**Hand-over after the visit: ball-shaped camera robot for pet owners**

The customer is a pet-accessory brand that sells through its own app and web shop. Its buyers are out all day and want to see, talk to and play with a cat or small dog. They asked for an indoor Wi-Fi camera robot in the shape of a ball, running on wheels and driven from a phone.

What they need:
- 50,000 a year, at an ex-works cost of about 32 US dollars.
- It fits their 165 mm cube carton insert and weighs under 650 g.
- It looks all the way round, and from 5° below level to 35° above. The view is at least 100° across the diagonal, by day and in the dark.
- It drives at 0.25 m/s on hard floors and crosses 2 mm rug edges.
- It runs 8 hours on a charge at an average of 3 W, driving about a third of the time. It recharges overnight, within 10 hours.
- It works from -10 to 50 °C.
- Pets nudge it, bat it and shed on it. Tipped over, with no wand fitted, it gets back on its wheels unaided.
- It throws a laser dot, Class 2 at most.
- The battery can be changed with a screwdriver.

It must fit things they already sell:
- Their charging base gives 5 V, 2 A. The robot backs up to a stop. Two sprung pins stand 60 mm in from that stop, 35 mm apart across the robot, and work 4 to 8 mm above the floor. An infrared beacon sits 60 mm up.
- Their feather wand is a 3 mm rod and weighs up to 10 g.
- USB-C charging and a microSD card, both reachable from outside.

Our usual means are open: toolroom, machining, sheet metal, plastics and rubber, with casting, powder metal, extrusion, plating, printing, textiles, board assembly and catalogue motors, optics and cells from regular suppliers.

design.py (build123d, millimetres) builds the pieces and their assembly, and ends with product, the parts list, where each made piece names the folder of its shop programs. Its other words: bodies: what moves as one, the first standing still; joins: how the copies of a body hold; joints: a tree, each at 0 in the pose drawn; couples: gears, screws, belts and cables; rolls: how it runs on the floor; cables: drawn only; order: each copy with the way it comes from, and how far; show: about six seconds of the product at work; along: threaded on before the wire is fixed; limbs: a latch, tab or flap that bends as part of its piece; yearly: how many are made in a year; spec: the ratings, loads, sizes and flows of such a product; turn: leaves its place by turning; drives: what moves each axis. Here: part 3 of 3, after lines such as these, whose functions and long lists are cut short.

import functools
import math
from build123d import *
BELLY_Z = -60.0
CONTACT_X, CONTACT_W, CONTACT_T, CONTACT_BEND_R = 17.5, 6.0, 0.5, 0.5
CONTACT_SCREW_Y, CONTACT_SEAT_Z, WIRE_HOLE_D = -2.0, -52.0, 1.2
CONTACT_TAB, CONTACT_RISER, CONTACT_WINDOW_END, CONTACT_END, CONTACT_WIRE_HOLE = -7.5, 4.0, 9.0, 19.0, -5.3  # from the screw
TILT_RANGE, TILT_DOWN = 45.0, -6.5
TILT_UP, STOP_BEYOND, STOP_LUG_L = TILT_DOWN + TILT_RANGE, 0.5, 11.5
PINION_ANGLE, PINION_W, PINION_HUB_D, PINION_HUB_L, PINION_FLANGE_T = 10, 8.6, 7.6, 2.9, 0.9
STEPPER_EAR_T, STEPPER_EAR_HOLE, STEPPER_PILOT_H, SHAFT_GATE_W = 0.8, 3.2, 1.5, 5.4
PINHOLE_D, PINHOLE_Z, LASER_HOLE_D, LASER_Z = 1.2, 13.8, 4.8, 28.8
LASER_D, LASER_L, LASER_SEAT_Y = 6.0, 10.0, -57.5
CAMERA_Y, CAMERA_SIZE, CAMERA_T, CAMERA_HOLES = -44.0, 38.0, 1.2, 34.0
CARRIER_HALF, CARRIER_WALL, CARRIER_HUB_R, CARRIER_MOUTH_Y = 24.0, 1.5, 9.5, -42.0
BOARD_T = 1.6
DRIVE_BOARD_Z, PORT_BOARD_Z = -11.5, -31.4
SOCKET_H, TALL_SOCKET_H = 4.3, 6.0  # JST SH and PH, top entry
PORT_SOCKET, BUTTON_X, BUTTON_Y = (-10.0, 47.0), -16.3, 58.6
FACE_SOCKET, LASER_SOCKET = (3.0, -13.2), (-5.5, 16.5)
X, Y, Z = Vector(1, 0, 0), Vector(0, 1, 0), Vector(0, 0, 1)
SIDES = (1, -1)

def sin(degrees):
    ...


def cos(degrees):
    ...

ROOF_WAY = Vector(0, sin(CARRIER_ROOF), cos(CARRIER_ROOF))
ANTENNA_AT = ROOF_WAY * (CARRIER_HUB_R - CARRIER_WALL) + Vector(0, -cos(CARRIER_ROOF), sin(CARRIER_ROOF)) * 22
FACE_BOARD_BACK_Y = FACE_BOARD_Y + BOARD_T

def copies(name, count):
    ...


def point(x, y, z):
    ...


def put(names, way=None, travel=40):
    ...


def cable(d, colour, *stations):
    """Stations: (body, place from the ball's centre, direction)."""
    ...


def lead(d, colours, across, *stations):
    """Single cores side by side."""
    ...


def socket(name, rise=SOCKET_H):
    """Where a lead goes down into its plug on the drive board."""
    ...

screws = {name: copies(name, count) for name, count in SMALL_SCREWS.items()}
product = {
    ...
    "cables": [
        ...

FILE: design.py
        cable(2.6, "white", ("body", (*PORT_SOCKET, PORT_BOARD_Z + BOARD_T + SOCKET_H), (0, 0.3, 1)), ("body", (6, 57, -21), (1, 0.7, 0)), ("body", (15, 63.4, -14.5), (0, 0.15, 1)),
              ("body", (14, 58, 4), (0, -1, 0)), socket("port")),
        cable(3.0, "black", socket("head")[:2] + ((0, 0, 1),), ("body", (-41, 28, 9), (-1, -1, 0)), ("body", (-52, 10, 3), (0, -1, -0.3)), ("body", (-40, 0, 0), (1, 0, 0)),
              ("head", (-CARRIER_HALF, 0, 0), (1, 0, 0)), ("head", (-13, -13, 0), (0, -1, 0)), ("head", (-14, CAMERA_Y + CAMERA_T + 4.2, 0), (0, -1, 0))),
        *lead(0.8, ("red", "white", "black"), (0.7, 0.6, 0), ("head", (FACE_SOCKET[0], FACE_BOARD_BACK_Y + SOCKET_H, FACE_SOCKET[1]), (0, 1, 0)), ("head", (-8, -49.5, -13), (-1, 0, 0.3)),
              ("head", (-13, -51, 0), (0, 0, 1)), ("head", (-8, -52, 12), (1, 0, 0.4)), ("head", (3, CAMERA_Y - 4.9, 14), (0, 1, 0))),
        *lead(0.7, ("red", "black"), X, ("head", (0, LASER_SEAT_Y + LASER_L, LASER_Z), (0, 1, 0)), ("head", (-6, -43, 26), (-1, 0, -0.7)),
              ("head", (LASER_SOCKET[0], FACE_BOARD_BACK_Y + SOCKET_H, LASER_SOCKET[1]), (0, -1, 0))),
        cable(1.1, "black", ("head", tuple(ANTENNA_AT - ROOF_WAY * 0.3 + X * 10), tuple(-ROOF_WAY)), ("head", (7, -27, 14.5), (-0.3, -1, 0)), ("head", (3, CAMERA_Y + CAMERA_T + 1.8, 14), (0, -1, 0))),
    ],
    "order": [
        {"group": "face board", "steps": [put("Face board-1"), put(["White LED-1", "PIR sensor-1", "Microphone-1"], -Y, 10), put("Microphone boot-1", -Y, 10)]},
        {"group": "camera", "steps": [put(["Camera board-1", "Lens holder-1"]), put(["Lens barrel-1", "Lens glass-1"], -Y, 20)]},
        {"group": "carrier", "steps": [put("Head carrier-1"), {"put": ["Antenna-1"], "path": [list(-ROOF_WAY * 3), [0, -50, 0]]}]},
        {"group": "head", "steps": [
            put("Face shell-1"), put(["Lens bezel-1", "Reflector-1", "PIR dome-1", "Laser-1"], Y, 60), put("@face board", Y, 60), put(screws["Face board screw"], Y, 60),
            put("@camera", Y, 60), put(screws["Camera screw"], Y), put("Heat sink-1", Y), put("@carrier", Y, 60), put(screws["Carrier screw"], Y, 60), put("Tilt sector-1", X, 20), put("Sector screw-1", X, 20)]},
        {"group": "tilt drive", "steps": [put(["Tilt stepper-1", "Stepper shaft-1"]), put("Tilt pinion-1", -X, 15)]},
        {"group": "frame", "steps": [
            put("Inner frame-1"), put("Battery foam-1", -Z, 30), put("@head", Z, 100), put(copies("Trunnion cap", 2), Z, 80), put(screws["Saddle screw"], Z, 80),
            {"put": ["@tilt drive"], "path": [[STEPPER_PILOT_H + 0.1, 0, 0], [0, 12 * cos(PINION_ANGLE), 12 * sin(PINION_ANGLE)], [0, 0, 85]]}, put(screws["Stepper screw"], X, 30)]},
        # Tyres and roller tread are not pushed on: they are moulded over their hubs
        *[{"group": f"wheel {k}", "steps": [put(f"Wheel hub-{k}"), put(f"Tyre-{k}", X * s, 15)]} for k, s in zip((1, 2), SIDES)],
        *[{"group": f"drive {k}", "steps": [put([f"Gearmotor-{k}", f"Gearmotor shaft-{k}"]), put(f"@wheel {k}", X * s, 15)]} for k, s in zip((1, 2), SIDES)],
        {"group": "cover", "steps": [put("Drive cover-1"), put(copies("Motor pad", 2), -Z, 15)]},
        {"group": "roller", "steps": [put("Roller hub-1"), put("Roller tread-1", X, 10)]},
        {"group": "caster", "steps": [put("Caster fork-1"), put("@roller", -Z, 20), put("Roller rivet-1", X, 15)]},
        {"group": "speaker cap", "steps": [put("Side cap-2"), put("Speaker gasket-1", X, 15), put("Speaker-1", X, 15), put("Speaker strap-1", X, 15), put(screws["Speaker screw"], X, 15)]},
        {"group": "top", "steps": [put("Upper shell-1"), put("Ridge-1", Z, 35), put(screws["Ridge screw"], -Z, 80)]},
        put("Lower shell-1"),
        {"put": ["Dock window-1"], "path": [[0, -8, 0], [0, 0, 40]]},
        {"put": copies("Charging contact", 2), "turn": {"at": point(0, CONTACT_SCREW_Y + CONTACT_WINDOW_END, BELLY_Z + CONTACT_T), "axis": [1, 0, 0], "angle": -60},
         "path": [[0, -12 * cos(60), 12 * sin(60)], [0, 0, 70]]},
        put(screws["Contact screw"], Z, 80), put("Ballast-1", Z, 80), put("Ballast screw-1", Z, 80),
        put("@caster", -Z, 30), put("Caster washer-1", Z, 60), put("Caster screw-1", Z, 60),
        put("@drive 1", Z, 85), put("@drive 2", Z, 85), put("@cover", Z, 65), put(screws["Cover screw"], Z, 65),
        {"put": ["Port board-1"], "path": [[0, -4, 0], [0, 0, 50]]}, put(screws["Port board screw"], Z, 50),
        put("Battery-1", Z, 70), put("@frame", Z, 80), put(copies("Frame screw", 4), Z, 60),
        put("Drive board-1", Z, 90), put(screws["Drive board screw"], Z, 90),
        put("Side cap-1", Z, 50), put("@speaker cap", Z, 50), put("@top", Z, 80), put(copies("Shell screw", 4), -Z, 85), put("Port plug-1", Y, 20),
    ],
    "show": [
        {"move": {"roll": 160}, "seconds": 1.5}, {"move": {"tilt": TILT_UP}, "seconds": 2.0}, {"light": True, "seconds": 0.5},
        {"move": {"tilt": TILT_DOWN, "caster swivel": 180}, "seconds": 2.3}, {"move": {"roll": 0, "tilt": 0}, "seconds": 1.5},
    ],
    "spec": {"size": [143, 143, 146], "grams": 540, "volts": 3.7, "watts": 3, "run_hours": 8, "celsius": [-10, 50], "use": "indoor"},
}
